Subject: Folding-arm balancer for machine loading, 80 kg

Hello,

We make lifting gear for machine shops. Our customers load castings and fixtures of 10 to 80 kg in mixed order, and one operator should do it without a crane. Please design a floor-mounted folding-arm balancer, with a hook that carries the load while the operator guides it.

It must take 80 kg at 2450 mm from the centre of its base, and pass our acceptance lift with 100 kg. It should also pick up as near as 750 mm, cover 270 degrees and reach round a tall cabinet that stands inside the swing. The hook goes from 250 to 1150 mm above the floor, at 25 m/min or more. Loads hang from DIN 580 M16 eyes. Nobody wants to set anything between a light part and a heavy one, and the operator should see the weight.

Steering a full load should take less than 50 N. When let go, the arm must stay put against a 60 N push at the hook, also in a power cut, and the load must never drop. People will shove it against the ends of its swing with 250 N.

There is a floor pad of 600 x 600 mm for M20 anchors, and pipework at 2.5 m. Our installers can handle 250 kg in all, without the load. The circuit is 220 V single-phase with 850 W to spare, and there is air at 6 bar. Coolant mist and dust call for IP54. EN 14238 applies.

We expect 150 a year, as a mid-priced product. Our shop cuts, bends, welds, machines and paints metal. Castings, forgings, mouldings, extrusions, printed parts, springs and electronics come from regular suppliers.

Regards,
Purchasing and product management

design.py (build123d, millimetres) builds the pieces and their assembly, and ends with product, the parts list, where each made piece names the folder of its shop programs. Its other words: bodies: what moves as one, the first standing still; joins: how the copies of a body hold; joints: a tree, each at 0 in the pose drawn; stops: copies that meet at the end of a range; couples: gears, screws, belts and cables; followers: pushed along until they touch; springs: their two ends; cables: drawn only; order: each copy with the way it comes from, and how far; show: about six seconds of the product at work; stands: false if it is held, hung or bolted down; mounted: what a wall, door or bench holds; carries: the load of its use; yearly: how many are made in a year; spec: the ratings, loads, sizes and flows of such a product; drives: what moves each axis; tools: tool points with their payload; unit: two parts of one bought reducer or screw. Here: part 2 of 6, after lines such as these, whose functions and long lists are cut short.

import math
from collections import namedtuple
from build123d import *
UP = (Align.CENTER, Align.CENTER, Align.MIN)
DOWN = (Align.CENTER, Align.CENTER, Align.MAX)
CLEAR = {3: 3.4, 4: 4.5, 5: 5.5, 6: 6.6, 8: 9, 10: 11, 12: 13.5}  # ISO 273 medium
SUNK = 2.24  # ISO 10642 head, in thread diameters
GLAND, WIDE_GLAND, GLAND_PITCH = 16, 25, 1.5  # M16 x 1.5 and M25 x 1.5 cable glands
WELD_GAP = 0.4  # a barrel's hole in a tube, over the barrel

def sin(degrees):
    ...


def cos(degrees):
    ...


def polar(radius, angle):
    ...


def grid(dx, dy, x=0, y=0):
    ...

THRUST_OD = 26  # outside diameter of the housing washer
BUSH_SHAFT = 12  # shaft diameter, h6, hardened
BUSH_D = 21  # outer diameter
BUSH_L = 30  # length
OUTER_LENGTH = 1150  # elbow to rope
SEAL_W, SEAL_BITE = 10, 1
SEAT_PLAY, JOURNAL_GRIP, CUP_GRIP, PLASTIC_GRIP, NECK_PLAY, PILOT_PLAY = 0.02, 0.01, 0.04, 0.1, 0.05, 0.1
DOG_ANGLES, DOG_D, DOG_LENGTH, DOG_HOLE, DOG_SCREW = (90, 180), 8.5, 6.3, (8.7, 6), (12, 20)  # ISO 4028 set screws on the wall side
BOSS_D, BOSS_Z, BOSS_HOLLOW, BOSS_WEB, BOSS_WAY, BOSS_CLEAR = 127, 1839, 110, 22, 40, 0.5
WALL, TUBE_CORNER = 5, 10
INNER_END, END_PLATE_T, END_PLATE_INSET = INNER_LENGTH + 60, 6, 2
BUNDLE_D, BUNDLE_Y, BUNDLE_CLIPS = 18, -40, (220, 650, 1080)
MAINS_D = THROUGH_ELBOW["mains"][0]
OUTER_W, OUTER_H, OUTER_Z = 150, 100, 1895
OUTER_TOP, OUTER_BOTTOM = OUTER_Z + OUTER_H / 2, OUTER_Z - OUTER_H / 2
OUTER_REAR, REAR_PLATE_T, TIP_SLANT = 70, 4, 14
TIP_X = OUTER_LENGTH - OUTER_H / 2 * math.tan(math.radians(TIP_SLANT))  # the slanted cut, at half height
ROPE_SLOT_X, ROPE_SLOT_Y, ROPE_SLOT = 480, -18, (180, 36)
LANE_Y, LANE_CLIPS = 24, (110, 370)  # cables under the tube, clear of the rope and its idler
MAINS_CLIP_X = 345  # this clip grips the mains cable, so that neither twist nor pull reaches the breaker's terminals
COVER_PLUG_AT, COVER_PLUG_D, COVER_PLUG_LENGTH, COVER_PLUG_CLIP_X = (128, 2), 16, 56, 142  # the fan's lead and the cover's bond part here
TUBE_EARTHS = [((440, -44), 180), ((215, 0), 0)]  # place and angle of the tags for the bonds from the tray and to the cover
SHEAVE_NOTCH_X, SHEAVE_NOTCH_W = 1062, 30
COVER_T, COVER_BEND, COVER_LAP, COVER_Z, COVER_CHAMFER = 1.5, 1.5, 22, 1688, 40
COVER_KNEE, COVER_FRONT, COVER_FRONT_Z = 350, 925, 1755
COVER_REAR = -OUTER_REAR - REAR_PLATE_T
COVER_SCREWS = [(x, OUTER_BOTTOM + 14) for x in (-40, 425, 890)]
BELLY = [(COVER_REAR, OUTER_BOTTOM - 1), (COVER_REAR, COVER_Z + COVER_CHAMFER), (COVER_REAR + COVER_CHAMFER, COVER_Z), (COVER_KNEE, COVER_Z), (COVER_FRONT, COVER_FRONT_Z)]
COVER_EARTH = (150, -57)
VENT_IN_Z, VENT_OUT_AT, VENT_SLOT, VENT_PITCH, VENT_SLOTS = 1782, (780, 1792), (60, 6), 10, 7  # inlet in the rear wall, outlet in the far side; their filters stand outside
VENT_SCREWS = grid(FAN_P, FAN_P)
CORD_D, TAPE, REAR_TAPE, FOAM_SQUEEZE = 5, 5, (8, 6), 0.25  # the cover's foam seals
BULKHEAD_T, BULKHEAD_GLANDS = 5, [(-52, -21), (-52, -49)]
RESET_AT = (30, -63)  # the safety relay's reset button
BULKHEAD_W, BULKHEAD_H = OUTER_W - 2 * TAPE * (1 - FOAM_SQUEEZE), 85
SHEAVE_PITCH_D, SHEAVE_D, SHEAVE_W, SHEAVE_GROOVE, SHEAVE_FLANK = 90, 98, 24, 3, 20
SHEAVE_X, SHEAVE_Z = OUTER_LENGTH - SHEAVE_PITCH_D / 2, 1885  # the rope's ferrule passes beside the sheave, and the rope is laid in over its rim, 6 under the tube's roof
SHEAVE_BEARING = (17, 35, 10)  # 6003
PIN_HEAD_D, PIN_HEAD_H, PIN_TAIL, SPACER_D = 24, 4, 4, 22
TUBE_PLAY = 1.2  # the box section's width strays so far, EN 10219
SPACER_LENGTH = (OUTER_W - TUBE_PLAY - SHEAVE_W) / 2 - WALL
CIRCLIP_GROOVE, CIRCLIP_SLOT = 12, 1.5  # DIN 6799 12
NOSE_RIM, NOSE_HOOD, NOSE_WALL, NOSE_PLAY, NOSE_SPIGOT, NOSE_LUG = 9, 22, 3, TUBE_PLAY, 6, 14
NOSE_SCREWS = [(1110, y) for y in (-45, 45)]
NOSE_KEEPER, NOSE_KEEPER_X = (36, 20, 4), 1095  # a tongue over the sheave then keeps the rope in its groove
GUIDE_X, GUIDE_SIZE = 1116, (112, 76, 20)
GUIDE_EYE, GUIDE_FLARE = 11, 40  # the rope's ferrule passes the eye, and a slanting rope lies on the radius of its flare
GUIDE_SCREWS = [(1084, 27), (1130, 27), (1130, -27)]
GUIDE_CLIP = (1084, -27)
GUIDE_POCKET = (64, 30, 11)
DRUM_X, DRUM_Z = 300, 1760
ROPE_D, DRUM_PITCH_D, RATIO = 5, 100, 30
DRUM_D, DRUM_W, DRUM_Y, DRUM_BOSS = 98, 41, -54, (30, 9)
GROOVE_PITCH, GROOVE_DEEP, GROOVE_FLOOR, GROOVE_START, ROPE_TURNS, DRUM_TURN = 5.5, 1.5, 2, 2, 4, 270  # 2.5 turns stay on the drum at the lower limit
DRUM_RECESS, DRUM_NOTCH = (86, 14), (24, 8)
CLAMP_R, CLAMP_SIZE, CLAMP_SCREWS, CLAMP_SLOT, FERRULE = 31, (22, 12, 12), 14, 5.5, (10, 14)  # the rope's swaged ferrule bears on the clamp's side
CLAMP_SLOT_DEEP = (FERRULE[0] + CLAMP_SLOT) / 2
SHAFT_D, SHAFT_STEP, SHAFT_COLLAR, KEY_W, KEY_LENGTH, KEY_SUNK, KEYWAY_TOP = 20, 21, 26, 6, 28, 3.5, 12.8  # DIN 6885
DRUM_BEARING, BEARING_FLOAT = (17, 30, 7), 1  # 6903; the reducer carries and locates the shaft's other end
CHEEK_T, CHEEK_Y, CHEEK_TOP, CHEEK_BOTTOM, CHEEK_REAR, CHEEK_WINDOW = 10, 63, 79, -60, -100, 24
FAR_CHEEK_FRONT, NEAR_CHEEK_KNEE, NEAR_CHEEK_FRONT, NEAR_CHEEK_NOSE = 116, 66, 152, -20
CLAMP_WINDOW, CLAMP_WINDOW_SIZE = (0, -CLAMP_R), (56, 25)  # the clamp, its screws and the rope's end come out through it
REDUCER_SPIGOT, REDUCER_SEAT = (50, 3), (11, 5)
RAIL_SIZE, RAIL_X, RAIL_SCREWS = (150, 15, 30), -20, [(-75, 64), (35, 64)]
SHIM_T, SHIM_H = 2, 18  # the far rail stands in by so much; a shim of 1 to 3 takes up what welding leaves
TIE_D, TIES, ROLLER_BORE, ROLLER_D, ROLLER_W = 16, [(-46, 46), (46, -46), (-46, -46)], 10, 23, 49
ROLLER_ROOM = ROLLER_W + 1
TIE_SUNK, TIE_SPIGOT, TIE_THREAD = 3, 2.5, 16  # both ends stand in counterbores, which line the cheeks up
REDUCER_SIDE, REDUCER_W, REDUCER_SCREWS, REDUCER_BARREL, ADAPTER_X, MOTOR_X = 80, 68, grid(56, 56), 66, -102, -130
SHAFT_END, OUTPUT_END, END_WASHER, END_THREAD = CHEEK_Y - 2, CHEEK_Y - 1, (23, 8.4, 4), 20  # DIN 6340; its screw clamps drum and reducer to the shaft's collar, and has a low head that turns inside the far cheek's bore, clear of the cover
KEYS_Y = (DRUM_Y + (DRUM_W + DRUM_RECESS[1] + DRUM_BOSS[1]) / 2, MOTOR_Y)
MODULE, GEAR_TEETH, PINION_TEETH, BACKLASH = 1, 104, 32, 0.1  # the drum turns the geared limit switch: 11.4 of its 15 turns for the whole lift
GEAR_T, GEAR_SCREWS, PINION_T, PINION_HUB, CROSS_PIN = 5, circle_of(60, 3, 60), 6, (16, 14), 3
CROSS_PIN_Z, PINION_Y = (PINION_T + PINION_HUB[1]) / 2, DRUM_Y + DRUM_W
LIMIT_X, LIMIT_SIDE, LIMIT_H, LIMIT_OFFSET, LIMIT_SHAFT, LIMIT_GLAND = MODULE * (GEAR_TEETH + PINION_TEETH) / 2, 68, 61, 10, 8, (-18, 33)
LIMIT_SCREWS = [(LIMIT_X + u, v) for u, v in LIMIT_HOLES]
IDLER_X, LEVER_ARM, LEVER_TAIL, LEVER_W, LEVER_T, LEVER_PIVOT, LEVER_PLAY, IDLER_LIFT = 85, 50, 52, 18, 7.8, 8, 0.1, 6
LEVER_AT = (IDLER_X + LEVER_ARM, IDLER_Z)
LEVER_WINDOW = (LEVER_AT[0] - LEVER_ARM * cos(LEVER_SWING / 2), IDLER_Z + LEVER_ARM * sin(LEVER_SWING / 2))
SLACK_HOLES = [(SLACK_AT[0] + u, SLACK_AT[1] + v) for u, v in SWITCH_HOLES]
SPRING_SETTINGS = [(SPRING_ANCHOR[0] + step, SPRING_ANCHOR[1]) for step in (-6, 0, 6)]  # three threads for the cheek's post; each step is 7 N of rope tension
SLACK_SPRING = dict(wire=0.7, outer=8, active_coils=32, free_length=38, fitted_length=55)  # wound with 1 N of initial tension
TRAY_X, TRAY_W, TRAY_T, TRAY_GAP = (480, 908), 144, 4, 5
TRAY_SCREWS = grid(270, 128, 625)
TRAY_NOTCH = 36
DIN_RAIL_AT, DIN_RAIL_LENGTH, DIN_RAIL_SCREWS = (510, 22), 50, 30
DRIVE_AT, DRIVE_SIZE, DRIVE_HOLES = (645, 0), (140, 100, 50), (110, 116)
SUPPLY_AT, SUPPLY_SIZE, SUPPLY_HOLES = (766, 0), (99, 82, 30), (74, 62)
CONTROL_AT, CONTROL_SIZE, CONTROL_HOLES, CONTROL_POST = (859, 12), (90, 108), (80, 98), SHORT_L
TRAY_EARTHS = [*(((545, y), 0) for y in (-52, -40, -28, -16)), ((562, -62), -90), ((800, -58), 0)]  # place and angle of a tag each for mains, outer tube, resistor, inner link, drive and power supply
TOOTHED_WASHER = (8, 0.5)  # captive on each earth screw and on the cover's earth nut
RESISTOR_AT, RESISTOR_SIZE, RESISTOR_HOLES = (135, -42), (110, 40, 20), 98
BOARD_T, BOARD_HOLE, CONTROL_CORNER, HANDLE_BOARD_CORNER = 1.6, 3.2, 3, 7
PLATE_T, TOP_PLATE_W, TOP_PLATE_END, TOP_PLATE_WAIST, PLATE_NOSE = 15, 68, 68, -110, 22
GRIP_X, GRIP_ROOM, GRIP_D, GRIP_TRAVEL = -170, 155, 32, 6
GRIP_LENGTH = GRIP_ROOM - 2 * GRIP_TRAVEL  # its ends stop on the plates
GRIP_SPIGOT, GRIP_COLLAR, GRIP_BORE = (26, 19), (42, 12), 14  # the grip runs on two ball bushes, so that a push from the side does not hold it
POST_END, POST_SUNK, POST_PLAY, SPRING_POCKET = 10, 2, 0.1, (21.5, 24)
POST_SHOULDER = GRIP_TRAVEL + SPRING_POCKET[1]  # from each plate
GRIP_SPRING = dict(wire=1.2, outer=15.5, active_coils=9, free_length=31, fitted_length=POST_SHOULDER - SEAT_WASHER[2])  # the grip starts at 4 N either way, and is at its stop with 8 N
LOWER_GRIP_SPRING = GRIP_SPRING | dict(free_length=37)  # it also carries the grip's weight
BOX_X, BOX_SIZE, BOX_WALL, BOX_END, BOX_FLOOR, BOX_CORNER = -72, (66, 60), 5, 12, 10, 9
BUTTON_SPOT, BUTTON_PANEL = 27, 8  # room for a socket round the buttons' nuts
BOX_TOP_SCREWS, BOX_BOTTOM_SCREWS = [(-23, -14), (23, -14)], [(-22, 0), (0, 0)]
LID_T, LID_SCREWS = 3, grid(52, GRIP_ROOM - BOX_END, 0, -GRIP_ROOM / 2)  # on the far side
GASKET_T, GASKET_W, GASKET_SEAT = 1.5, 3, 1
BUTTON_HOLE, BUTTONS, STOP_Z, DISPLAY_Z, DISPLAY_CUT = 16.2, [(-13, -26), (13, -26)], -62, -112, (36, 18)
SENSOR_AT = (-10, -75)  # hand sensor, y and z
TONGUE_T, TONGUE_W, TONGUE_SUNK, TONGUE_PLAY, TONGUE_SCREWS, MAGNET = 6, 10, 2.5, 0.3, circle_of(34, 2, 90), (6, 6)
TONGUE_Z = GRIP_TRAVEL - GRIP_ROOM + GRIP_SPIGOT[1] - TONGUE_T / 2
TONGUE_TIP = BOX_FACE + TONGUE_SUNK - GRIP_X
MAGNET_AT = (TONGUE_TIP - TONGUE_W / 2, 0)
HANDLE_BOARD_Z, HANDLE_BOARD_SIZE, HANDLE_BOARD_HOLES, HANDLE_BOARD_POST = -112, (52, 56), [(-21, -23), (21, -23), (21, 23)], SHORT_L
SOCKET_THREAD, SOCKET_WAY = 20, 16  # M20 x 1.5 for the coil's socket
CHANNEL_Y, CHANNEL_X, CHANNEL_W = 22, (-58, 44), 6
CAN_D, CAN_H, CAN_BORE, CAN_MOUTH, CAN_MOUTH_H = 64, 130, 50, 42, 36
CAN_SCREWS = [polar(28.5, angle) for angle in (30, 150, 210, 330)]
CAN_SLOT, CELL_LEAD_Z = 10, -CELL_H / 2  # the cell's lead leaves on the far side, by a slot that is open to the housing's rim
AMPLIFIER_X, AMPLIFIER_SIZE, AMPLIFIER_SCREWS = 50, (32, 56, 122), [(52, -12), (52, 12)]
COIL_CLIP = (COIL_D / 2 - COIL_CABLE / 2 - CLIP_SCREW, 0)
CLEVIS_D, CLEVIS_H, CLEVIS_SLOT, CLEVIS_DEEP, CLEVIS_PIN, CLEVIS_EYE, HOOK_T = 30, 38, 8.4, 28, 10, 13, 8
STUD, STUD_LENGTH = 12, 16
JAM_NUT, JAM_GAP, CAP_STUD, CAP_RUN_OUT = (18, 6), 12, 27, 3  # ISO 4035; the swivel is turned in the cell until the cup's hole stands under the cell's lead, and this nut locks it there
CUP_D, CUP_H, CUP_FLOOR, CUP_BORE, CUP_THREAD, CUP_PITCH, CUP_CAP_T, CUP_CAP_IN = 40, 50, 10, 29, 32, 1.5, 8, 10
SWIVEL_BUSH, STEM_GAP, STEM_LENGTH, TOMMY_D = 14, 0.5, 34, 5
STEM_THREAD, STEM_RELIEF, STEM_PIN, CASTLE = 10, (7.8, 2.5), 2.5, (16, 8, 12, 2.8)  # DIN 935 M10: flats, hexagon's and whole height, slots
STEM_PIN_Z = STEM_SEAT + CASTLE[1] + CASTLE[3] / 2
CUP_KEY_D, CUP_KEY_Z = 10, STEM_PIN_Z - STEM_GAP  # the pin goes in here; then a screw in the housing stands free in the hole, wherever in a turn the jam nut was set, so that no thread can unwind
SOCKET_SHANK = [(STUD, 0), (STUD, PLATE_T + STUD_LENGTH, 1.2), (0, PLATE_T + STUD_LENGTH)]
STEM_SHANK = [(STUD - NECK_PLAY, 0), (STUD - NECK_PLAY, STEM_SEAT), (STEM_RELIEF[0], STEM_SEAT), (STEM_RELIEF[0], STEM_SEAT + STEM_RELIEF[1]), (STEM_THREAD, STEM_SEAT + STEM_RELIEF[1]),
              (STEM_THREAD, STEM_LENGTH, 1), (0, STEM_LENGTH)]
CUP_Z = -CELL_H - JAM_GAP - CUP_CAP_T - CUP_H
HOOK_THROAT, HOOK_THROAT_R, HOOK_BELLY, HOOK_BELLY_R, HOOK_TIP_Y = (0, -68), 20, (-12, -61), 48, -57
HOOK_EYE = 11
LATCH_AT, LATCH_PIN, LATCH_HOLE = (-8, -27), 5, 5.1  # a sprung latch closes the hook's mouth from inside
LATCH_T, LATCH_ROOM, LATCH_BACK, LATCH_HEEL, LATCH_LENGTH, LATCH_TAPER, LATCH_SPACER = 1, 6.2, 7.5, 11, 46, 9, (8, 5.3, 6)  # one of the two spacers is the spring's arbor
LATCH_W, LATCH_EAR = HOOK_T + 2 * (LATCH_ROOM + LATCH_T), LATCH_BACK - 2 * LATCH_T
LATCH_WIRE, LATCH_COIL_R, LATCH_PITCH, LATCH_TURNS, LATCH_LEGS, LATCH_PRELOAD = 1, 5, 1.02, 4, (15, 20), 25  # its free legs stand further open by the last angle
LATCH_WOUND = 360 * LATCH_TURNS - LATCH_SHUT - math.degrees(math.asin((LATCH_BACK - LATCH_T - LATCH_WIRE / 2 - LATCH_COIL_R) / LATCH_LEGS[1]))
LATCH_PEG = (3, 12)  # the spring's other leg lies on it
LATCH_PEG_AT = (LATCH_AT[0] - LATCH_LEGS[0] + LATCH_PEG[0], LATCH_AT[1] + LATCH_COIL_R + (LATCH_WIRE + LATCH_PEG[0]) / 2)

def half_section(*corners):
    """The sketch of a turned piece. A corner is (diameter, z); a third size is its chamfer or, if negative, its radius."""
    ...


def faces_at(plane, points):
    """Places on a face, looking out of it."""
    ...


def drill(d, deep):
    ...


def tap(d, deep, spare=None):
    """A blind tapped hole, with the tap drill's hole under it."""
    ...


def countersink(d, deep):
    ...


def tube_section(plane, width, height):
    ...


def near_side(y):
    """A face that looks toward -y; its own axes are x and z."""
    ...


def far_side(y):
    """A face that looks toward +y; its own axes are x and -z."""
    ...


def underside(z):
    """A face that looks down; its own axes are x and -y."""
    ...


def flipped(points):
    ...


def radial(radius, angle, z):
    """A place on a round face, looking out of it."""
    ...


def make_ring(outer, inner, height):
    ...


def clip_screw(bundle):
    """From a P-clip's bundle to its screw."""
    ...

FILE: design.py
# ======== Outer link

RESISTOR_SCREWS = [(RESISTOR_AT[0] + way * RESISTOR_HOLES / 2, RESISTOR_AT[1]) for way in (-1, 1)]
LANE_SCREWS = [*((x, LANE_Y + clip_screw(BUNDLE_D)) for x in LANE_CLIPS), (MAINS_CLIP_X, LANE_Y + clip_screw(MAINS_D)), (COVER_PLUG_CLIP_X, COVER_PLUG_AT[1] - clip_screw(COVER_PLUG_D))]
TUBE_TAPS = [(5, [*LANE_SCREWS, *TRAY_SCREWS, *GUIDE_SCREWS, GUIDE_CLIP]), (4, [*RESISTOR_SCREWS, *(place for place, _ in TUBE_EARTHS)])]
TIP_FACE = Plane((TIP_X, 0, 0), x_dir=(0, 1, 0), z_dir=(cos(TIP_SLANT), 0, sin(TIP_SLANT)))


def make_outer_tube():
    top, side = OUTER_H / 2, OUTER_W / 2
    cover = [(x, z - OUTER_Z) for x, z in COVER_SCREWS]
    with BuildPart() as tube:
        extrude(tube_section(Plane.YZ.offset(-OUTER_REAR), OUTER_W, OUTER_H), amount=OUTER_REAR + OUTER_LENGTH + 1)
        split(bisect_by=TIP_FACE, keep=Keep.BOTTOM)
        with Locations((0, 0, top)):
            drill(BOSS_D + WELD_GAP, OUTER_H)
        with BuildSketch(Plane.XY.offset(-top)):
            with Locations((ROPE_SLOT_X, ROPE_SLOT_Y)):
                SlotOverall(*ROPE_SLOT)
            with Locations((OUTER_LENGTH, 0)):
                SlotOverall(2 * (OUTER_LENGTH - SHEAVE_NOTCH_X), SHEAVE_NOTCH_W)
        extrude(amount=WALL, mode=Mode.SUBTRACT)
        with faces_at(near_side(-side), [(SHEAVE_X, SHEAVE_Z - OUTER_Z)]):
            drill(SHEAVE_BEARING[0], OUTER_W)
        with faces_at(near_side(-side), cover):
            drill(5, OUTER_W)
        for d, points in TUBE_TAPS:
            with faces_at(underside(-top), flipped(points)):
                drill(d, WALL)
        with faces_at(Plane.XY.offset(top), NOSE_SCREWS):
            drill(CLEAR[4], WALL)
    return tube.part


def make_rear_plate():
    with BuildPart() as plate:
        with BuildSketch():
            RectangleRounded(OUTER_W - 2 * END_PLATE_INSET, OUTER_H - 2 * END_PLATE_INSET, TUBE_CORNER - END_PLATE_INSET)
        extrude(amount=REAR_PLATE_T)
    return plate.part


def make_bulkhead():
    with BuildPart() as plate:
        with BuildSketch() as outline:
            Rectangle(BULKHEAD_W, BULKHEAD_H, align=(Align.CENTER, Align.MAX))
            fillet(outline.vertices(), 2)
            with Locations(RESET_AT):
                Circle(BUTTON_HOLE / 2, mode=Mode.SUBTRACT)
        extrude(amount=BULKHEAD_T)
        with faces_at(Plane.XY.offset(BULKHEAD_T), BULKHEAD_GLANDS):
            drill(GLAND, BULKHEAD_T)
    return plate.part


RAIL_HOLES = [(x - RAIL_X, DRUM_Z + z - OUTER_BOTTOM + RAIL_SIZE[2] / 2) for x, z in RAIL_SCREWS]


def make_hoist_rail():
    with BuildPart() as rail:
        Box(*RAIL_SIZE)
        with faces_at(near_side(-RAIL_SIZE[1] / 2), RAIL_HOLES):
            drill(10, RAIL_SIZE[1])
    return rail.part


def make_hoist_shim():
    with BuildPart() as shim:
        with BuildSketch():
            RectangleRounded(RAIL_SIZE[0], SHIM_H, 2)
            with Locations(*[(x, 0) for x, _ in RAIL_HOLES]):
                Circle(CLEAR[10] / 2, mode=Mode.SUBTRACT)
        extrude(amount=SHIM_T)
    return shim.part


def make_cover_side():
    top = OUTER_BOTTOM + COVER_LAP
    corners = [(COVER_REAR, top), *BELLY[1:], (COVER_FRONT, top)]
    with BuildPart() as side:
        with BuildSketch() as outline:
            Polygon(*[(x, z - OUTER_BOTTOM) for x, z in corners], align=None)
            fillet(outline.vertices(), COVER_BEND + COVER_T)
            with Locations(*[(x, z - OUTER_BOTTOM) for x, z in COVER_SCREWS]):
                Circle(CLEAR[5] / 2, mode=Mode.SUBTRACT)
        extrude(amount=COVER_T)
    return side.part


def vent_holes():
    with BuildSketch() as holes:
        with GridLocations(VENT_PITCH, 0, VENT_SLOTS, 1):
            SlotOverall(*VENT_SLOT, rotation=90)
        with Locations(*VENT_SCREWS):
            Circle(CLEAR[4] / 2)
    return holes.sketch


def make_far_cover_side():
    with BuildPart() as side:
        add(make_cover_side())
        extrude(Pos(VENT_OUT_AT[0], VENT_OUT_AT[1] - OUTER_BOTTOM) * vent_holes(), amount=COVER_T, dir=(0, 0, 1), mode=Mode.SUBTRACT)
    return side.part


REAR_WALL = Plane((COVER_REAR, 0, VENT_IN_Z - COVER_Z), x_dir=(0, 0, -1), z_dir=(1, 0, 0))  # at the inlet, looking in


def make_cover_belly():
    with BuildPart() as belly:
        with BuildSketch(Plane.XZ):
            with BuildLine():
                FilletPolyline(*[(x, z - COVER_Z) for x, z in BELLY], radius=COVER_BEND + COVER_T)
                offset(amount=COVER_T, side=Side.LEFT)
            make_face()
        extrude(amount=OUTER_W / 2, both=True)
        with Locations((*COVER_EARTH, COVER_T)):
            drill(4, COVER_T)
        extrude(REAR_WALL * vent_holes(), amount=2 * COVER_T, both=True, mode=Mode.SUBTRACT)
    return belly.part


def make_nose_cap():
    """Closes the tube's slanted end; its hood guards the sheave, and its spigot stands in the tube."""
    width, height = OUTER_W - 2 * (WALL + NOSE_PLAY), OUTER_H - 2 * (WALL + NOSE_PLAY)
    start, roof = NOSE_SCREWS[0][0] - NOSE_LUG / 2, OUTER_H / 2 - WALL
    behind = Plane.YZ.offset(start)

    def slab(section, rear, front):
        """A length of the section between two slanted faces."""
        return extrude(section.sketch, amount=100, mode=Mode.PRIVATE).split(TIP_FACE.offset(rear), Keep.TOP).split(TIP_FACE.offset(front), Keep.BOTTOM)

    with BuildSketch(behind) as rim:
        RectangleRounded(OUTER_W, OUTER_H, TUBE_CORNER)
    with BuildSketch(behind) as spigot:
        RectangleRounded(width, height, TUBE_CORNER - WALL)
    with BuildSketch(behind) as hood:
        with Locations((0, -OUTER_H / 2)):
            Rectangle(SHEAVE_NOTCH_W + 2 * NOSE_WALL, 2 * roof, align=(Align.CENTER, Align.MIN))
    with BuildSketch(behind) as hollow:
        RectangleRounded(width - 2 * NOSE_WALL, height - 2 * NOSE_WALL, 3)
    with BuildSketch(behind) as sheave_room:
        with Locations((0, -OUTER_H / 2 - 1)):
            Rectangle(SHEAVE_NOTCH_W, 2 * roof - NOSE_WALL + 1, align=(Align.CENTER, Align.MIN))
    with BuildSketch(behind) as sheave_gap:
        Rectangle(SHEAVE_NOTCH_W, OUTER_H)
    with BuildPart() as cap:
        add([slab(rim, 0, NOSE_RIM), slab(spigot, -NOSE_SPIGOT, 1), slab(hood, 1, NOSE_HOOD)])
        add([slab(hollow, -NOSE_SPIGOT - 1, NOSE_RIM - NOSE_WALL), slab(sheave_room, -NOSE_SPIGOT - 1, NOSE_HOOD - NOSE_WALL), slab(sheave_gap, -NOSE_SPIGOT - 1, 0)], mode=Mode.SUBTRACT)
        with Locations(*[(start, y, roof) for _, y in NOSE_SCREWS]):
            Box(NOSE_LUG + 16, NOSE_LUG, NOSE_LUG, align=(Align.MIN, Align.CENTER, Align.MAX))
        with Locations((NOSE_KEEPER_X, 0, roof)):
            Box(*NOSE_KEEPER, align=(Align.MIN, Align.CENTER, Align.MAX))
        with faces_at(Plane.XY.offset(roof), NOSE_SCREWS):
            drill(3.4, NOSE_LUG)
    return cap.part


def make_sheave():
    seat, deep = SHEAVE_BEARING[1] - PLASTIC_GRIP, SHEAVE_BEARING[2]
    half, centre = SHEAVE_W / 2, (SHEAVE_PITCH_D - ROPE_D) / 2 + SHEAVE_GROOVE
    root = centre - SHEAVE_GROOVE / sin(SHEAVE_FLANK)  # where the groove's flanks would meet
    mouth = (SHEAVE_D / 2 - root) * math.tan(math.radians(SHEAVE_FLANK))
    with BuildPart() as sheave:
        revolve(half_section((seat, -half, 0.5), (SHEAVE_D, -half, 2), (SHEAVE_D, -mouth), (2 * root, 0, -SHEAVE_GROOVE), (SHEAVE_D, mouth), (SHEAVE_D, half, 2), (seat, half, 0.5),
                             (seat, half - deep), (seat - 4, half - deep), (seat - 4, deep - half), (seat, deep - half)), axis=Axis.Z)
    return sheave.part


def make_sheave_pin():
    d, groove = SHEAVE_BEARING[0] - SEAT_PLAY, OUTER_W + TUBE_PLAY
    end = groove + CIRCLIP_SLOT + PIN_TAIL
    with BuildPart() as pin:
        revolve(half_section((0, -PIN_HEAD_H), (PIN_HEAD_D, -PIN_HEAD_H, 1), (PIN_HEAD_D, 0), (d, 0), (d, groove), (CIRCLIP_GROOVE, groove), (CIRCLIP_GROOVE, groove + CIRCLIP_SLOT),
                             (d, groove + CIRCLIP_SLOT), (d, end, 1), (0, end)), axis=Axis.Z)
    return pin.part


def make_sheave_spacer():
    bore = SHEAVE_BEARING[0] + 0.5
    with BuildPart() as spacer:
        revolve(half_section((bore, 0), (SPACER_D, 0, 0.3), (SPACER_D, SPACER_LENGTH, 0.3), (bore, SPACER_LENGTH)), axis=Axis.Z)
    return spacer.part


def make_rope_guide():
    length, width, height = GUIDE_SIZE
    with BuildPart() as guide:
        with BuildSketch():
            with Locations((GUIDE_X, 0)):
                RectangleRounded(length, width, 10)
        extrude(amount=-height)
        with BuildSketch():
            with Locations((SHEAVE_X, 0)):
                RectangleRounded(*GUIDE_POCKET[:2], 7)
        extrude(amount=-GUIDE_POCKET[2], mode=Mode.SUBTRACT)
        with Locations(*GUIDE_SCREWS, GUIDE_CLIP):
            drill(CLEAR[5], height)
        with BuildSketch(Plane.XZ.shift_origin((OUTER_LENGTH, 0, 0))):
            Rectangle(GUIDE_EYE / 2 + GUIDE_FLARE / 2, height, align=(Align.MIN, Align.MAX))
            with Locations((GUIDE_EYE / 2 + GUIDE_FLARE, 0)):
                Circle(GUIDE_FLARE, mode=Mode.SUBTRACT)
        revolve(axis=Axis((OUTER_LENGTH, 0, 0), (0, 0, 1)), mode=Mode.SUBTRACT)
    return guide.part


# ======== Hoist


def make_cheek(corners, inner):
    """What both cheeks have. inner is the height of the face that looks at the drum."""
    inside = Plane.XY.offset(inner) if inner else underside(0)
    outside = underside(0) if inner else Plane.XY.offset(CHEEK_T)
    seen, seen_inside = (flipped, list) if inner else (list, flipped)
    with BuildPart() as cheek:
        with BuildSketch() as outline:
            Polygon(*corners, align=None)
            fillet(outline.vertices(), 8)
        extrude(amount=CHEEK_T)
        with faces_at(inside, seen_inside(TIES)):
            drill(ROLLER_BORE, TIE_SUNK)
        with faces_at(outside, seen(RAIL_SCREWS)):
            countersink(10, CHEEK_T)
        with faces_at(outside, seen(TIES)):
            countersink(6, CHEEK_T)
    return cheek.part


def make_far_cheek():
    with BuildPart() as cheek:
        add(make_cheek([(CHEEK_REAR, CHEEK_BOTTOM), (FAR_CHEEK_FRONT, CHEEK_BOTTOM), (FAR_CHEEK_FRONT, CHEEK_TOP), (CHEEK_REAR, CHEEK_TOP)], CHEEK_T))
        with faces_at(underside(0), flipped(REDUCER_SCREWS)):
            CounterBoreHole(CLEAR[6] / 2, REDUCER_SEAT[0] / 2, REDUCER_SEAT[1], CHEEK_T)
        with faces_at(underside(0), flipped(LIMIT_SCREWS)):
            countersink(4, CHEEK_T)
        with Locations((0, 0, CHEEK_T)):
            CounterSinkHole(REDUCER_SPIGOT[0] / 2, REDUCER_SPIGOT[0] / 2 + 0.5, CHEEK_T, 90)
    return cheek.part


NEAR_CHEEK_TAPS = [(3, SLACK_HOLES), (4, SPRING_SETTINGS), (6, [LEVER_AT])]


def make_near_cheek():
    with BuildPart() as cheek:
        add(make_cheek([(CHEEK_REAR, CHEEK_BOTTOM), (NEAR_CHEEK_KNEE, CHEEK_BOTTOM), (NEAR_CHEEK_FRONT, NEAR_CHEEK_NOSE), (NEAR_CHEEK_FRONT, CHEEK_TOP), (CHEEK_REAR, CHEEK_TOP)], 0))
        with Locations(underside(0)):
            CounterSinkHole(DRUM_BEARING[1] / 2, DRUM_BEARING[1] / 2 + 0.5, DRUM_BEARING[2] + BEARING_FLOAT, 90)
        for d, points in [*NEAR_CHEEK_TAPS, (CHEEK_WINDOW, [(0, 0)]), (8 + IDLER_LIFT, [LEVER_WINDOW])]:  # the idler's screw ends in the lever's window, which stops it both ways
            with faces_at(Plane.XY.offset(CHEEK_T), points):
                drill(d, CHEEK_T)
        with BuildSketch():
            with Locations(CLAMP_WINDOW):
                SlotOverall(*CLAMP_WINDOW_SIZE)
        extrude(amount=CHEEK_T, mode=Mode.SUBTRACT)
    return cheek.part


CLAMP_HOLES = [(CLAMP_R + way * CLAMP_SCREWS / 2, 0) for way in (-1, 1)]
NOTCH_ANGLE = 75  # from the clamp to the notch that lets the rope out


def drum_blank():
    boss, end = DRUM_BOSS[0] - NECK_PLAY, DRUM_W + DRUM_BOSS[1]
    with BuildPart() as drum:
        revolve(half_section((SHAFT_D, DRUM_RECESS[1], 0.5), DRUM_RECESS, (DRUM_RECESS[0], 0, 1), (DRUM_D, 0, 1.5), (DRUM_D, DRUM_W, 1.5), (boss, DRUM_W), (boss, end, 0.5), (SHAFT_D, end, 0.5)), axis=Axis.Z)
    return drum.part


def make_drum():
    root, flank = DRUM_D / 2 - GROOVE_DEEP, GROOVE_DEEP + 0.1
    with BuildLine() as path:
        Helix(GROOVE_PITCH, GROOVE_PITCH, root)
    with BuildSketch(Plane.XZ) as groove:
        Polygon((root, -GROOVE_FLOOR / 2), (root + flank, -GROOVE_FLOOR / 2 - flank), (root + flank, GROOVE_FLOOR / 2 + flank), (root, GROOVE_FLOOR / 2), align=None)
    turn = sweep(groove.sketch, path.line, is_frenet=True)
    with BuildPart() as drum:
        add(drum_blank())
        for k in range(-1, math.ceil(DRUM_W / GROOVE_PITCH)):
            add(Pos(0, 0, GROOVE_START + k * GROOVE_PITCH) * turn, mode=Mode.SUBTRACT)
        with Locations((0, 0, DRUM_RECESS[1])):
            Box(KEYWAY_TOP, KEY_W, DRUM_W, align=(Align.MIN, Align.CENTER, Align.MIN), mode=Mode.SUBTRACT)
        with faces_at(underside(DRUM_RECESS[1]), CLAMP_HOLES):
            tap(4, 10)
        with faces_at(Plane.XY.offset(DRUM_W), GEAR_SCREWS):
            tap(4, 10)
        with Locations(Rot(0, 0, NOTCH_ANGLE) * Pos(DRUM_RECESS[0] / 2 - 5, 0, 0)):
            Box(20, *DRUM_NOTCH, align=(Align.MIN, Align.CENTER, Align.MIN), mode=Mode.SUBTRACT)
    return drum.part


def make_rope_clamp():
    length, width, height = CLAMP_SIZE
    with BuildPart() as clamp:
        Box(length, width, height, align=UP)
        Box(CLAMP_SLOT, width, CLAMP_SLOT_DEEP, align=UP, mode=Mode.SUBTRACT)
        with faces_at(Plane.XY.offset(height), [(x - CLAMP_R, y) for x, y in CLAMP_HOLES]):
            drill(CLEAR[4], height)
    return clamp.part


def make_drum_shaft():
    """Along z as it lies along y in the hoist."""
    journal, deep = DRUM_BEARING[0] + JOURNAL_GRIP, DRUM_BEARING[2]
    end, collar, d = CHEEK_Y + deep, DRUM_Y + DRUM_RECESS[1], SHAFT_D - SEAT_PLAY
    with BuildPart() as shaft:
        revolve(half_section((0, -end), (journal, -end, 0.5), (journal, -CHEEK_Y), (SHAFT_STEP, -CHEEK_Y), (SHAFT_STEP, 1 - CHEEK_Y), (SHAFT_COLLAR, 1 - CHEEK_Y, 0.5), (SHAFT_COLLAR, collar, 0.5),
                             (d, collar), (d, SHAFT_END, 1), (0, SHAFT_END)), axis=Axis.Z)
        with Locations((0, 0, SHAFT_END)):
            tap(8, END_THREAD)
        with BuildSketch(Plane.YZ.offset(SHAFT_D / 2 - KEY_SUNK)):
            with Locations(*[(0, y) for y in KEYS_Y]):
                SlotOverall(KEY_LENGTH, KEY_W, rotation=90)
        extrude(amount=KEY_SUNK, mode=Mode.SUBTRACT)
    return shaft.part


TIE_ENDS = (-TIE_SUNK, 2 * CHEEK_Y + TIE_SPIGOT)


def make_tie_bar():
    (start, end), length, journal = TIE_ENDS, 2 * CHEEK_Y, ROLLER_BORE - NECK_PLAY
    with BuildPart() as bar:
        revolve(half_section((0, start), (journal, start, 0.5), (journal, ROLLER_ROOM), (TIE_D, ROLLER_ROOM, 0.5), (TIE_D, length, 0.5), (journal, length), (journal, end, 0.5), (0, end)), axis=Axis.Z)
        with Locations(underside(start), Plane.XY.offset(end)):
            tap(6, TIE_THREAD)
    return bar.part


def make_rope_roller():
    bore = ROLLER_BORE + 0.1
    with BuildPart() as roller:
        revolve(half_section((bore, 0), (ROLLER_D, 0, 1), (ROLLER_D, ROLLER_W, 1), (bore, ROLLER_W)), axis=Axis.Z)
    return roller.part


def tip_diameter(teeth):
    return MODULE * (teeth + 2)


def tooth_gaps(teeth):
    """Between involute teeth of 20 degrees; the first lies on the x axis."""
    pitch = MODULE * teeth / 2

    def flank(r):
        pressure = math.acos(min(1, pitch * cos(20) / r))
        return polar(r, math.degrees((math.pi * MODULE / 2 + BACKLASH) / 2 / pitch + math.tan(pressure) - pressure - math.tan(math.radians(20))) + 20)

    side = [flank(pitch + k * MODULE) for k in (-1.25, 0, 1.1)]
    with BuildSketch() as gap:
        with BuildLine():
            ThreePointArc(*side)
            ThreePointArc(*flipped(side))
            for x, y in side[::2]:
                Line((x, y), (x, -y))
        make_face()
    with BuildSketch() as gaps:
        with PolarLocations(0, teeth):
            add(gap.sketch)
    return gaps.sketch


def gear_blank():
    with BuildPart() as gear:
        add(make_ring(tip_diameter(GEAR_TEETH), DRUM_BOSS[0], GEAR_T))
        with faces_at(Plane.XY.offset(GEAR_T), GEAR_SCREWS):
            countersink(4, GEAR_T)
    return gear.part


def make_drum_gear():
    with BuildPart() as gear:
        add(gear_blank())
        extrude(tooth_gaps(GEAR_TEETH), amount=GEAR_T, dir=(0, 0, 1), mode=Mode.SUBTRACT)
    return gear.part


def pinion_blank():
    tip, (hub, length) = tip_diameter(PINION_TEETH), PINION_HUB
    with BuildPart() as pinion:
        revolve(half_section((LIMIT_SHAFT, 0), (tip, 0), (tip, PINION_T), (hub, PINION_T), (hub, length, 0.5), (LIMIT_SHAFT, length)), axis=Axis.Z)
    return pinion.part


def make_limit_pinion():
    with BuildPart() as pinion:
        add(pinion_blank())
        extrude(tooth_gaps(PINION_TEETH), amount=PINION_T, dir=(0, 0, 1), mode=Mode.SUBTRACT)
        with Locations(radial(PINION_HUB[0] / 2, 0, CROSS_PIN_Z)):
            drill(CROSS_PIN, PINION_HUB[0])
    return pinion.part


def make_slack_lever():
    with BuildPart() as lever:
        with BuildSketch() as outline:
            with Locations((-LEVER_ARM / 2, 0)):
                SlotCenterToCenter(LEVER_ARM, LEVER_W)
            with Locations((0, -LEVER_TAIL / 2)):
                SlotCenterToCenter(LEVER_TAIL, LEVER_W, rotation=90)
            fillet(outline.vertices().sort_by_distance((-LEVER_W / 2, -LEVER_W / 2, 0))[0], 4)
        extrude(amount=LEVER_T)
        for d, point in ((LEVER_PIVOT, (0, 0)), (8, (-LEVER_ARM, 0)), (4, (0, -LEVER_TAIL))):
            with Locations((*point, LEVER_T)):
                drill(d, LEVER_T)
    return lever.part


def make_spring(spring):
    return make_ring(spring["outer"], spring["outer"] - 2 * spring["wire"], spring["fitted_length"])


def make_slack_spring():
    return make_spring(SLACK_SPRING)


# ======== Electrics

DIN_RAIL_HOLES = [(DIN_RAIL_AT[0], DIN_RAIL_AT[1] + way * DIN_RAIL_SCREWS / 2) for way in (-1, 1)]
DRIVE_SCREWS = grid(*DRIVE_HOLES, *DRIVE_AT)
SUPPLY_SCREWS = grid(*SUPPLY_HOLES[::-1], *SUPPLY_AT)
CONTROL_SCREWS = grid(*CONTROL_HOLES, *CONTROL_AT)
TRAY_TAPS = [(3, CONTROL_SCREWS), (4, DRIVE_SCREWS + DIN_RAIL_HOLES + [place for place, _ in TRAY_EARTHS])]


def make_tray():
    x0, x1 = TRAY_X
    with BuildPart() as tray:
        with BuildSketch():
            with Locations(((x0 + x1) / 2, 0)):
                RectangleRounded(x1 - x0, TRAY_W, 4)
            with Locations((x0, ROPE_SLOT_Y)):
                RectangleRounded(2 * TRAY_NOTCH, ROPE_SLOT[1], 8, mode=Mode.SUBTRACT)
        extrude(amount=TRAY_T)
        for d, points in [*TRAY_TAPS, (CLEAR[5], TRAY_SCREWS), (CLEAR[3], SUPPLY_SCREWS)]:
            with faces_at(Plane.XY.offset(TRAY_T), points):
                drill(d, TRAY_T)
    return tray.part


def make_board(size, corner, holes):
    with BuildPart() as board:
        with BuildSketch():
            RectangleRounded(*size, corner)
            with Locations(*holes):
                Circle(BOARD_HOLE / 2, mode=Mode.SUBTRACT)
        extrude(amount=BOARD_T)
    return board.part


def make_control_board():
    return make_board(CONTROL_SIZE, CONTROL_CORNER, grid(*CONTROL_HOLES))


def make_handle_board():
    return make_board(HANDLE_BOARD_SIZE, HANDLE_BOARD_CORNER, HANDLE_BOARD_HOLES)


# ======== Handle

TOP_PLATE_HOLES = [(STUD + 0.5, [(0, 0)]), (CLEAR[4], CAN_SCREWS + AMPLIFIER_SCREWS), (CLEAR[5], [(BOX_X + u, v) for u, v in BOX_TOP_SCREWS]), (CLEAR[6], [(GRIP_X, 0)])]
BOTTOM_PLATE_HOLES = [(CLEAR[5], [(BOX_X + u, v) for u, v in BOX_BOTTOM_SCREWS]), (CLEAR[6], [(GRIP_X, 0)])]


def make_top_plate():
    half, nose = TOP_PLATE_W / 2, GRIP_X - PLATE_NOSE
    with BuildPart() as plate:
        with BuildSketch() as outline:
            Polygon((nose, -PLATE_NOSE + 4), (TOP_PLATE_WAIST, -half), (TOP_PLATE_END, -half), (TOP_PLATE_END, half), (TOP_PLATE_WAIST, half), (nose, PLATE_NOSE - 4), align=None)
            fillet(outline.vertices(), 12)
        extrude(amount=PLATE_T)
        for d, points in [*TOP_PLATE_HOLES, (SOCKET_THREAD, [(BOX_X, 0)]), (5, [COIL_CLIP])]:
            with faces_at(Plane.XY.offset(PLATE_T), points):
                drill(d, PLATE_T)
        with faces_at(underside(0), [(GRIP_X, 0)]):
            drill(POST_END, POST_SUNK)
        with BuildSketch():
            with Locations((sum(CHANNEL_X) / 2, CHANNEL_Y)):
                SlotCenterToCenter(CHANNEL_X[1] - CHANNEL_X[0], CHANNEL_W)
        extrude(amount=CHANNEL_W + 2, mode=Mode.SUBTRACT)
    return plate.part


def make_bottom_plate():
    x0, x1 = GRIP_X - PLATE_NOSE, BOX_X + 12
    with BuildPart() as plate:
        with BuildSketch():
            with Locations(((x0 + x1) / 2, 0)):
                RectangleRounded(x1 - x0, 2 * PLATE_NOSE, 12)
        extrude(amount=-PLATE_T)
        for d, points in BOTTOM_PLATE_HOLES:
            with Locations(*points):
                drill(d, PLATE_T)
        with Locations((GRIP_X, 0)):
            drill(POST_END, POST_SUNK)
    return plate.part


BOX_POCKET = (BOX_SIZE[0] - 2 * BOX_WALL, GRIP_ROOM - 2 * BOX_END)
BOX_POSTS = [(u, HANDLE_BOARD_Z - v) for u, v in HANDLE_BOARD_HOLES]

BOX_LEAD = (CHANNEL_X[0] - BOX_X, CHANNEL_Y)
TONGUE_TRACK, TRACK_CORNER = (2 * GRIP_TRAVEL + TONGUE_T + 8, TONGUE_W + 2 * TONGUE_PLAY, TONGUE_SUNK + 0.5), 3
GASKET_SIZE = [size + 2 * GASKET_W for size in BOX_POCKET]


def make_control_box():
    length, width = BOX_SIZE
    grip_face = Plane((-length / 2, 0, 0), x_dir=(0, -1, 0), z_dir=(-1, 0, 0))
    with BuildPart() as box:
        Box(length, width, GRIP_ROOM, align=DOWN)
        with BuildSketch(far_side(width / 2)):
            with Locations((0, GRIP_ROOM / 2)):
                RectangleRounded(*BOX_POCKET, BOX_CORNER)
        extrude(amount=BOX_FLOOR - width, mode=Mode.SUBTRACT)
        with BuildSketch(far_side(width / 2)):
            with Locations((0, GRIP_ROOM / 2)):
                RectangleRounded(*GASKET_SIZE, BOX_CORNER + GASKET_W)
        extrude(amount=-GASKET_SEAT, mode=Mode.SUBTRACT)
        with faces_at(far_side(width / 2), flipped(LID_SCREWS)):
            tap(3, 8)
        with faces_at(far_side(BOX_FLOOR - width / 2), flipped(BOX_POSTS)):
            tap(3, 6.5)
        with faces_at(near_side(-width / 2), BUTTONS):
            drill(BUTTON_HOLE, BOX_FLOOR)
        with BuildSketch(far_side(BOX_FLOOR - width / 2)):
            with Locations((0, -BUTTONS[0][1])):
                SlotCenterToCenter(math.dist(*BUTTONS), BUTTON_SPOT)
        extrude(amount=BUTTON_PANEL - BOX_FLOOR, mode=Mode.SUBTRACT)
        for d, points in ((5, BOX_TOP_SCREWS), (SOCKET_WAY, [(0, 0)]), (CHANNEL_W, [BOX_LEAD])):
            with Locations(*points):
                drill(d, BOX_END + 3)
        with faces_at(underside(-GRIP_ROOM), flipped(BOX_BOTTOM_SCREWS)):
            drill(5, BOX_END + 3)
        with faces_at(grip_face, [(-SENSOR_AT[0], SENSOR_AT[1])]):
            drill(8, BOX_WALL)
        with BuildSketch(grip_face):
            with Locations((0, TONGUE_Z)):
                RectangleRounded(*TONGUE_TRACK[:2], TRACK_CORNER, rotation=90)
        extrude(amount=-TONGUE_TRACK[2], mode=Mode.SUBTRACT)
    return box.part


def make_lid_gasket():
    with BuildPart() as gasket:
        with BuildSketch():
            RectangleRounded(*GASKET_SIZE, BOX_CORNER + GASKET_W)
            RectangleRounded(*BOX_POCKET, BOX_CORNER, mode=Mode.SUBTRACT)
        extrude(amount=GASKET_T)
    return gasket.part


def make_box_lid():
    with BuildPart() as lid:
        with BuildSketch():
            with Locations((0, GRIP_ROOM / 2)):
                RectangleRounded(BOX_SIZE[0], GRIP_ROOM - 1, 2)
            with Locations(*flipped(LID_SCREWS)):
                Circle(CLEAR[3] / 2, mode=Mode.SUBTRACT)
            with Locations((0, -STOP_Z)):
                Circle(BUTTON_HOLE / 2, mode=Mode.SUBTRACT)
            with Locations((0, -DISPLAY_Z)):
                RectangleRounded(*DISPLAY_CUT, 1.5, mode=Mode.SUBTRACT)
        extrude(amount=LID_T)
    return lid.part


def make_grip_post():
    """The ball bushes run on its middle, which stays as the shaft is sold."""
    length, shoulder, d = GRIP_ROOM + 2 * POST_SUNK, POST_SUNK + POST_SHOULDER, POST_END - POST_PLAY
    with BuildPart() as post:
        revolve(half_section((0, 0), (d, 0, 0.5), (d, shoulder), (BUSH_SHAFT, shoulder, 0.3), (BUSH_SHAFT, length - shoulder, 0.3), (d, length - shoulder), (d, length, 0.5), (0, length)), axis=Axis.Z)
        with Locations(underside(0), Plane.XY.offset(length)):
            tap(6, 14)
    return post.part


GRIP_RINGS, GRIP_RING = range(46, 131, 14), (2, 1)


def make_grip():
    (pocket, deep), (spigot, seat), (collar, thick) = SPRING_POCKET, GRIP_SPIGOT, GRIP_COLLAR
    bush = BUSH_D - PLASTIC_GRIP
    hollow = [(GRIP_BORE, deep + BUSH_L), (bush, deep + BUSH_L), (bush, deep), (pocket, deep - 1)]
    with BuildPart() as grip:
        revolve(half_section((pocket, 0, 0.5), (spigot, 0, 0.5), (spigot, seat), (collar, seat), (collar, seat + thick), (GRIP_D, seat + thick + 4), (GRIP_D, GRIP_LENGTH, 2), (pocket, GRIP_LENGTH, 0.5),
                             *[(d, GRIP_LENGTH - z) for d, z in reversed(hollow)], *hollow), axis=Axis.Z)
        with Locations(*[(0, 0, z) for z in GRIP_RINGS]):
            add(make_ring(GRIP_D + 2, GRIP_D - 2 * GRIP_RING[1], GRIP_RING[0]), mode=Mode.SUBTRACT)
        with faces_at(underside(seat), TONGUE_SCREWS):
            tap(3, 8)
    return grip.part


def make_grip_tongue():
    """Keeps the grip from turning, and carries the magnet past the Hall sensor."""
    with BuildPart() as tongue:
        with BuildSketch() as outline:
            Circle(GRIP_COLLAR[0] / 2)
            Rectangle(TONGUE_TIP, TONGUE_W, align=(Align.MIN, Align.CENTER))
            fillet([v for v in outline.vertices() if 0 < v.X < TONGUE_TIP - 1], 12)
            Circle(GRIP_SPIGOT[0] / 2 + TONGUE_PLAY, mode=Mode.SUBTRACT)
        extrude(amount=TONGUE_T)
        for d, points in ((CLEAR[3], TONGUE_SCREWS), (MAGNET[0] + 0.1, [MAGNET_AT])):
            with faces_at(Plane.XY.offset(TONGUE_T), points):
                drill(d, TONGUE_T)
    return tongue.part


def make_grip_spring():
    return make_spring(GRIP_SPRING)


def make_lower_grip_spring():
    return make_spring(LOWER_GRIP_SPRING)


def make_load_housing():
    with BuildPart() as can:
        revolve(half_section((CAN_MOUTH, -CAN_H, 0.5), (CAN_D, -CAN_H, 6), (CAN_D, 0, 0.5), (CAN_BORE, 0, 0.5), (CAN_BORE, CAN_MOUTH_H - CAN_H), (CAN_MOUTH, CAN_MOUTH_H - CAN_H)), axis=Axis.Z)
        with Locations(*CAN_SCREWS):
            tap(4, 12)
        with BuildSketch(far_side(CAN_D / 2)):
            SlotCenterToCenter(-2 * CELL_LEAD_Z, CAN_SLOT, rotation=90)
        extrude(amount=-CAN_D / 2, mode=Mode.SUBTRACT)
        with Locations(radial(CAN_D / 2, 90, CUP_Z + CUP_KEY_Z)):
            CounterSinkHole(2, SUNK * 2, (CAN_D - CAN_MOUTH) / 2 + 1, 90)
    return can.part


def clevis_blank(shank):
    """A head below z = 0, and a shank above it."""
    with BuildPart() as blank:
        revolve(half_section((0, -CLEVIS_H), (CLEVIS_D, -CLEVIS_H, 3), (CLEVIS_D, 0, 0.5), *shank), axis=Axis.Z)
    return blank.part


def make_clevis(shank):
    with BuildPart() as clevis:
        add(clevis_blank(shank))
        with Locations((0, 0, -CLEVIS_H)):
            Box(CLEVIS_D, CLEVIS_SLOT, CLEVIS_DEEP, align=UP, mode=Mode.SUBTRACT)
        with faces_at(near_side(-CLEVIS_D / 2), [(0, CLEVIS_EYE - CLEVIS_H)]):
            drill(CLEVIS_PIN, CLEVIS_D)
    return clevis.part


def make_rope_socket():
    return make_clevis(SOCKET_SHANK)


def make_hook_stem():
    with BuildPart() as stem:
        add(make_clevis(STEM_SHANK))
        with Locations(radial(STEM_THREAD / 2, 90, STEM_PIN_Z)):
            drill(STEM_PIN, STEM_THREAD)
    return stem.part


def make_swivel_cup():
    seat, relief = THRUST_OD - JOURNAL_GRIP, CUP_H - CUP_CAP_IN - 1
    with BuildPart() as cup:
        revolve(half_section((SWIVEL_BUSH, 0, 0.5), (CUP_D, 0, 2), (CUP_D, CUP_H, 0.5), (CUP_THREAD, CUP_H), (CUP_THREAD, relief - 4), (CUP_BORE, relief - 4),
                             (CUP_BORE, CUP_FLOOR + 3), (seat, CUP_FLOOR + 3, 0.3), (seat, CUP_FLOOR), (SWIVEL_BUSH, CUP_FLOOR)), axis=Axis.Z)
        with Locations(radial(CUP_D / 2, 0, CUP_FLOOR / 2 + 1)):  # for a hook spanner
            drill(TOMMY_D, 4)
        with Locations(radial(CUP_D / 2, 90, CUP_KEY_Z)):
            drill(CUP_KEY_D, (CUP_D - CUP_BORE) / 2 + 1)
    return cup.part


def make_swivel_cap():
    top = CUP_CAP_T + CAP_STUD
    with BuildPart() as cap:
        revolve(half_section((0, -CUP_CAP_IN), (CUP_THREAD, -CUP_CAP_IN, 1), (CUP_THREAD, -2.5), (CUP_THREAD - 2.4, -2.5), (CUP_THREAD - 2.4, 0), (CUP_D, 0), (CUP_D, CUP_CAP_T, 0.5),
                             (STUD, CUP_CAP_T), (STUD, top, 1.2), (0, top)), axis=Axis.Z)
        with Locations(radial(CUP_D / 2, 0, CUP_CAP_T / 2)):  # for a hook spanner
            drill(TOMMY_D, 4)
    return cap.part


HOOK_HOLES = [(HOOK_EYE, (0, 0)), (LATCH_HOLE, LATCH_AT), (LATCH_PEG[0], LATCH_PEG_AT)]


def make_hook():
    eye = CLEVIS_EYE - 1
    with BuildPart() as hook:
        with BuildSketch() as outline:
            Circle(eye)
            with Locations(HOOK_BELLY):
                Circle(HOOK_BELLY_R)
            back = [Vector(HOOK_BELLY) + Vector(polar(HOOK_BELLY_R, 130)), Vector(polar(eye, 130))]
            Polygon(*[(p.X, p.Y) for p in back], polar(eye, -30), HOOK_BELLY, align=None)
            with Locations(HOOK_THROAT):
                Circle(HOOK_THROAT_R, mode=Mode.SUBTRACT)
            mouth = Vector(HOOK_THROAT) + Vector(polar(HOOK_THROAT_R, 150))
            Polygon((mouth.X, mouth.Y), (0, HOOK_TIP_Y), (60, HOOK_TIP_Y), (60, -6), polar(eye, -30), align=None, mode=Mode.SUBTRACT)
            fillet([v for v in outline.vertices() if abs(v.Y - HOOK_TIP_Y) < 0.01 and v.X > 0], 3)
        extrude(amount=HOOK_T)
        for d, point in HOOK_HOLES:
            with Locations((*point, HOOK_T)):
                drill(d, HOOK_T)
    return hook.part


def latch_side():
    """One flank of the latch, as far as its bend."""
    heel = polar(LATCH_EAR, LATCH_TAPER - 90)
    toe = (LATCH_LENGTH, heel[1] + (LATCH_LENGTH - heel[0]) * math.tan(math.radians(LATCH_TAPER)))
    with BuildSketch() as side:
        Circle(LATCH_EAR)
        Polygon(heel, toe, (LATCH_LENGTH, LATCH_EAR), (0, LATCH_EAR), align=None)
        Circle(LATCH_HOLE / 2 + PILOT_PLAY, mode=Mode.SUBTRACT)
    return side.sketch


def make_hook_latch():
    """A channel that straddles the hook; the end of its back stops under the hook's tip."""
    with BuildPart() as latch:
        with BuildSketch(Plane.YZ.offset(-LATCH_EAR)):
            RectangleRounded(2 * LATCH_BACK, LATCH_W, 2 * LATCH_T)
            RectangleRounded(2 * (LATCH_BACK - LATCH_T), LATCH_W - 2 * LATCH_T, LATCH_T, mode=Mode.SUBTRACT)
        extrude(amount=LATCH_EAR + LATCH_LENGTH)
        with BuildSketch():
            add(latch_side())
            with Locations((LATCH_HEEL, LATCH_EAR)):
                Rectangle(LATCH_LENGTH - LATCH_HEEL, 2 * LATCH_T, align=(Align.MIN, Align.MIN))
        extrude(amount=LATCH_W, both=True, mode=Mode.INTERSECT)
    return latch.part


LATCH_COIL_H = LATCH_PITCH * LATCH_WOUND / 360
LATCH_SPRING_LEGS = [Pos(0, -LATCH_COIL_R, 0) * Rot(0, -90, 0), Rot(0, 0, LATCH_WOUND) * Pos(0, -LATCH_COIL_R, LATCH_COIL_H) * Rot(0, 90, 0)]


def make_latch_spring():
    with BuildPart() as spring:
        with Locations((0, 0, -LATCH_WIRE / 2 - 0.02)):
            add(make_ring(2 * LATCH_COIL_R + LATCH_WIRE + 0.04, 2 * LATCH_COIL_R - LATCH_WIRE - 0.04, LATCH_COIL_H + LATCH_WIRE + 0.04))
        for place, length in zip(LATCH_SPRING_LEGS, LATCH_LEGS):
            with Locations(place):
                Cylinder(LATCH_WIRE / 2, length, align=UP)
    return spring.part


# ======== Standard parts


def hexagon(across, height, z=0):
    with BuildSketch(Plane.XY.offset(z)) as flats:
        RegularPolygon(across / 2, 6, major_radius=False)
    return extrude(flats.sketch, amount=height, mode=Mode.PRIVATE)


KEY = {3: 2.5, 4: 3, 5: 4, 6: 5, 8: 6, 10: 8, 12: 10}
CAP_HEAD = {3: 5.5, 4: 7, 5: 8.5, 6: 10, 8: 13, 10: 16, 12: 18}
BUTTON_HEAD = {3: 5.7, 4: 7.6, 5: 9.5, 8: 14}  # ISO 7380


def make_cap_screw(d, length):
    with BuildPart() as screw:
        revolve(half_section((0, -length), (d, -length, 0.1 * d), (d, 0), (CAP_HEAD[d], 0), (CAP_HEAD[d], d, 0.1 * d), (0, d)), axis=Axis.Z)
        add(hexagon(KEY[d], d, 0.45 * d), mode=Mode.SUBTRACT)
    return screw.part


def make_button_screw(d, length):
    with BuildPart() as screw:
        revolve(half_section((0, -length), (d, -length, 0.12 * d), (d, 0), (BUTTON_HEAD[d], 0), (BUTTON_HEAD[d], 0.1 * d), (1.55 * d, 0.35 * d), (0.8 * d, 0.55 * d), (0, 0.55 * d)), axis=Axis.Z)
        add(hexagon(0.62 * d, d, 0.2 * d), mode=Mode.SUBTRACT)
    return screw.part


def make_sunk_screw(d, length):
    with BuildPart() as screw:
        revolve(half_section((0, -length), (d, -length, 0.6), (d, (1 - SUNK) * d / 2), (SUNK * d, 0), (0, 0)), axis=Axis.Z)
        add(hexagon(0.62 * d, d, -0.44 * d), mode=Mode.SUBTRACT)
    return screw.part


def make_dog_screw(d, length):
    with BuildPart() as screw:
        revolve(half_section((0, -length), (DOG_D, -length), (DOG_D, DOG_LENGTH - length), (d, DOG_LENGTH - length, 1), (d, 0), (0, 0)), axis=Axis.Z)
        add(hexagon(d / 2, d, -0.6 * d), mode=Mode.SUBTRACT)
    return screw.part


def make_earth_stud():
    with BuildPart() as stud:
        revolve(half_section((0, 0), (4, 0), (4, 10, 0.45), (0, 10)), axis=Axis.Z)
    return stud.part


def make_nut(d, across, height):
    with BuildPart() as nut:
        add(hexagon(across, height))
        Cylinder(d / 2, height, align=UP, mode=Mode.SUBTRACT)
    return nut.part


def make_small_nut():
    return make_nut(4, 7, 3.2)


def make_earth_screw():
    d, thick = TOOTHED_WASHER
    with BuildPart() as screw:
        with Locations((0, 0, thick)):
            add(make_button_screw(4, 6))
        Cylinder(d / 2, thick, align=UP)
    return screw.part


def make_earth_nut():
    d, thick = TOOTHED_WASHER
    with BuildPart() as nut:
        with Locations((0, 0, thick)):
            add(make_small_nut())
        add(make_ring(d, 4, thick))
    return nut.part


def make_tapping_screw(d, length):
    with BuildPart() as screw:
        revolve(half_section((0, -length), (0.8, -length), (d, 0.8 * d - length), (d, 0), (8, 0), (8, 2), (5.2, 3.5), (0, 3.5)), axis=Axis.Z)
        with Locations((0, 0, 3.5)):
            Box(4, 0.9, 3, mode=Mode.SUBTRACT)
            Box(0.9, 4, 3, mode=Mode.SUBTRACT)
    return screw.part


def make_shoulder_screw(d, length, thread, reach, head, high):
    with BuildPart() as screw:
        revolve(half_section((0, -reach), (thread, -reach, 0.6), (thread, 0), (d - SEAT_PLAY, 0), (d - SEAT_PLAY, length), (head, length), (head, length + high, 0.6), (0, length + high)), axis=Axis.Z)
        add(hexagon(d / 2, high, length + 0.4 * high), mode=Mode.SUBTRACT)
    return screw.part


def make_castle_nut():
    across, body, height, slot = CASTLE
    with BuildPart() as nut:
        add(hexagon(across, height))
        Cylinder(STEM_THREAD / 2, height, align=UP, mode=Mode.SUBTRACT)
        with Locations(*[Rot(0, 0, 60 * k) * Pos(0, 0, body) for k in range(3)]):
            Box(slot, 2 * across, height, align=UP, mode=Mode.SUBTRACT)
    return nut.part


def make_spring_pin(d, length):
    with BuildPart() as pin:
        revolve(half_section((0.6 * d, -length / 2), (d, -length / 2, 0.1 * d), (d, length / 2, 0.1 * d), (0.6 * d, length / 2)), axis=Axis.Z)
        Box(d, 0.1 * d, length, align=(Align.MIN, Align.CENTER, Align.CENTER), mode=Mode.SUBTRACT)
    return pin.part


def make_bearing_outer(size, inner):
    return make_ring(size[1], inner + 0.1, size[2])


def make_bearing_inner(size, inner):
    return make_ring(inner, size[0], size[2])


TAPER, ROLLER_LEAN = 15.5, 14  # the cup's raceway and the rollers, from the axis


def raceway(bearing, z, angle):
    """The diameter at height z of a cone from the bearing's apex."""
    apex = 0.47 * bearing.width - (bearing.seat + bearing.cup) / 4 / math.tan(math.radians(ROLLER_LEAN))
    return 2 * (z - apex) * math.tan(math.radians(angle))


def make_taper_cup(bearing):
    with BuildPart() as cup:
        revolve(half_section((raceway(bearing, 0, TAPER) + 0.02, 0), (bearing.cup, 0, -1.5), (bearing.cup, bearing.cup_width), (raceway(bearing, bearing.cup_width, TAPER) + 0.02, bearing.cup_width)), axis=Axis.Z)
    return cup.part


def make_taper_cone(bearing):
    """The inner ring with its rollers."""
    low, high, inner, long = 0.1 * bearing.width, 0.84 * bearing.width, 2 * ROLLER_LEAN - TAPER, 0.62 * bearing.width
    middle, taper = (bearing.seat + bearing.cup) / 4, math.tan(math.radians(TAPER - ROLLER_LEAN))
    reach = middle / sin(ROLLER_LEAN)
    with BuildPart() as cone:
        revolve(half_section((bearing.seat, 0), (raceway(bearing, low, inner) + 2, 0), (raceway(bearing, low, inner) + 2, low), (raceway(bearing, low, inner) + 0.6, low), (raceway(bearing, high, inner) + 0.6, high),
                             (raceway(bearing, high, inner) + 5, high), (raceway(bearing, high, inner) + 5, bearing.width), (bearing.seat, bearing.width, -1.5)), axis=Axis.Z)
        with Locations(*[Rot(0, 0, 15 * k) * Pos(middle, 0, 0.47 * bearing.width) * Rot(0, ROLLER_LEAN, 0) for k in range(24)]):
            Cone((reach - long / 2) * taper, (reach + long / 2) * taper, long)
    return cone.part


def make_seal(pivot):
    d, out = pivot.neck, pivot.lower.cup
    with BuildPart() as seal:
        revolve(half_section((d + 4.4, 0), (out, 0, 0.8), (out, SEAL_W, 0.8), (out - 5, SEAL_W), (out - 5, 2.8), (d + 6, 2.8), (d + 7, 9.5), (d + 4.6, 9.5), (d - SEAL_BITE, 7.2), (d + 4, 2.8)), axis=Axis.Z)
    return seal.part


CORD_X = COVER_REAR + COVER_T + REAR_TAPE[0]


def make_cover_cord():
    with BuildPart() as cord:
        with BuildSketch(Plane.YZ):
            Circle(CORD_D / 2)
        extrude(amount=COVER_FRONT - BULKHEAD_T - CORD_X)
    return cord.part


def make_rear_tape():
    with BuildPart() as tape:
        Box(REAR_TAPE[0], OUTER_W, REAR_TAPE[1], align=(Align.MIN, Align.CENTER, Align.MAX))
    return tape.part


def make_front_tape():
    with BuildPart() as tape:
        with BuildSketch() as outline:
            Rectangle(BULKHEAD_W + 2 * TAPE, BULKHEAD_H + TAPE, align=(Align.CENTER, Align.MAX))
            fillet(outline.vertices().group_by(Axis.Y)[0], TAPE)
            Rectangle(BULKHEAD_W, BULKHEAD_H, align=(Align.CENTER, Align.MAX), mode=Mode.SUBTRACT)
        extrude(amount=TAPE)
    return tape.part


def make_e_clip(groove, outer, thick):
    gap = 0.41 * groove
    with BuildPart() as clip:
        with BuildSketch():
            Circle(outer / 2)
            Circle(groove / 2, mode=Mode.SUBTRACT)
            Polygon((0, -gap), (gap, -gap), (outer / 2, -1.3 * gap), (outer / 2, 1.3 * gap), (gap, gap), (0, gap), align=None, mode=Mode.SUBTRACT)
        extrude(amount=thick)
    return clip.part


def make_magnet():
    with BuildPart() as magnet:
        Cylinder(MAGNET[0] / 2, MAGNET[1], align=UP)
    return magnet.part


def make_clevis_pin(size, grip, head, root, slot):
    """head: its diameter and height; root and slot: the diameter and width of the clip's groove."""
    d, groove = size - PILOT_PLAY, grip + 0.2
    end = groove + 0.4 * size
    with BuildPart() as pin:
        revolve(half_section((0, -head[1]), (head[0], -head[1], 0.06 * size), (head[0], 0), (d, 0), (d, groove), (root, groove), (root, groove + slot), (d, groove + slot), (d, end, 0.08 * size), (0, end)), axis=Axis.Z)
    return pin.part


def make_key():
    with BuildPart() as key:
        with BuildSketch():
            SlotOverall(KEY_LENGTH, KEY_W)
        extrude(amount=KEY_W)
    return key.part
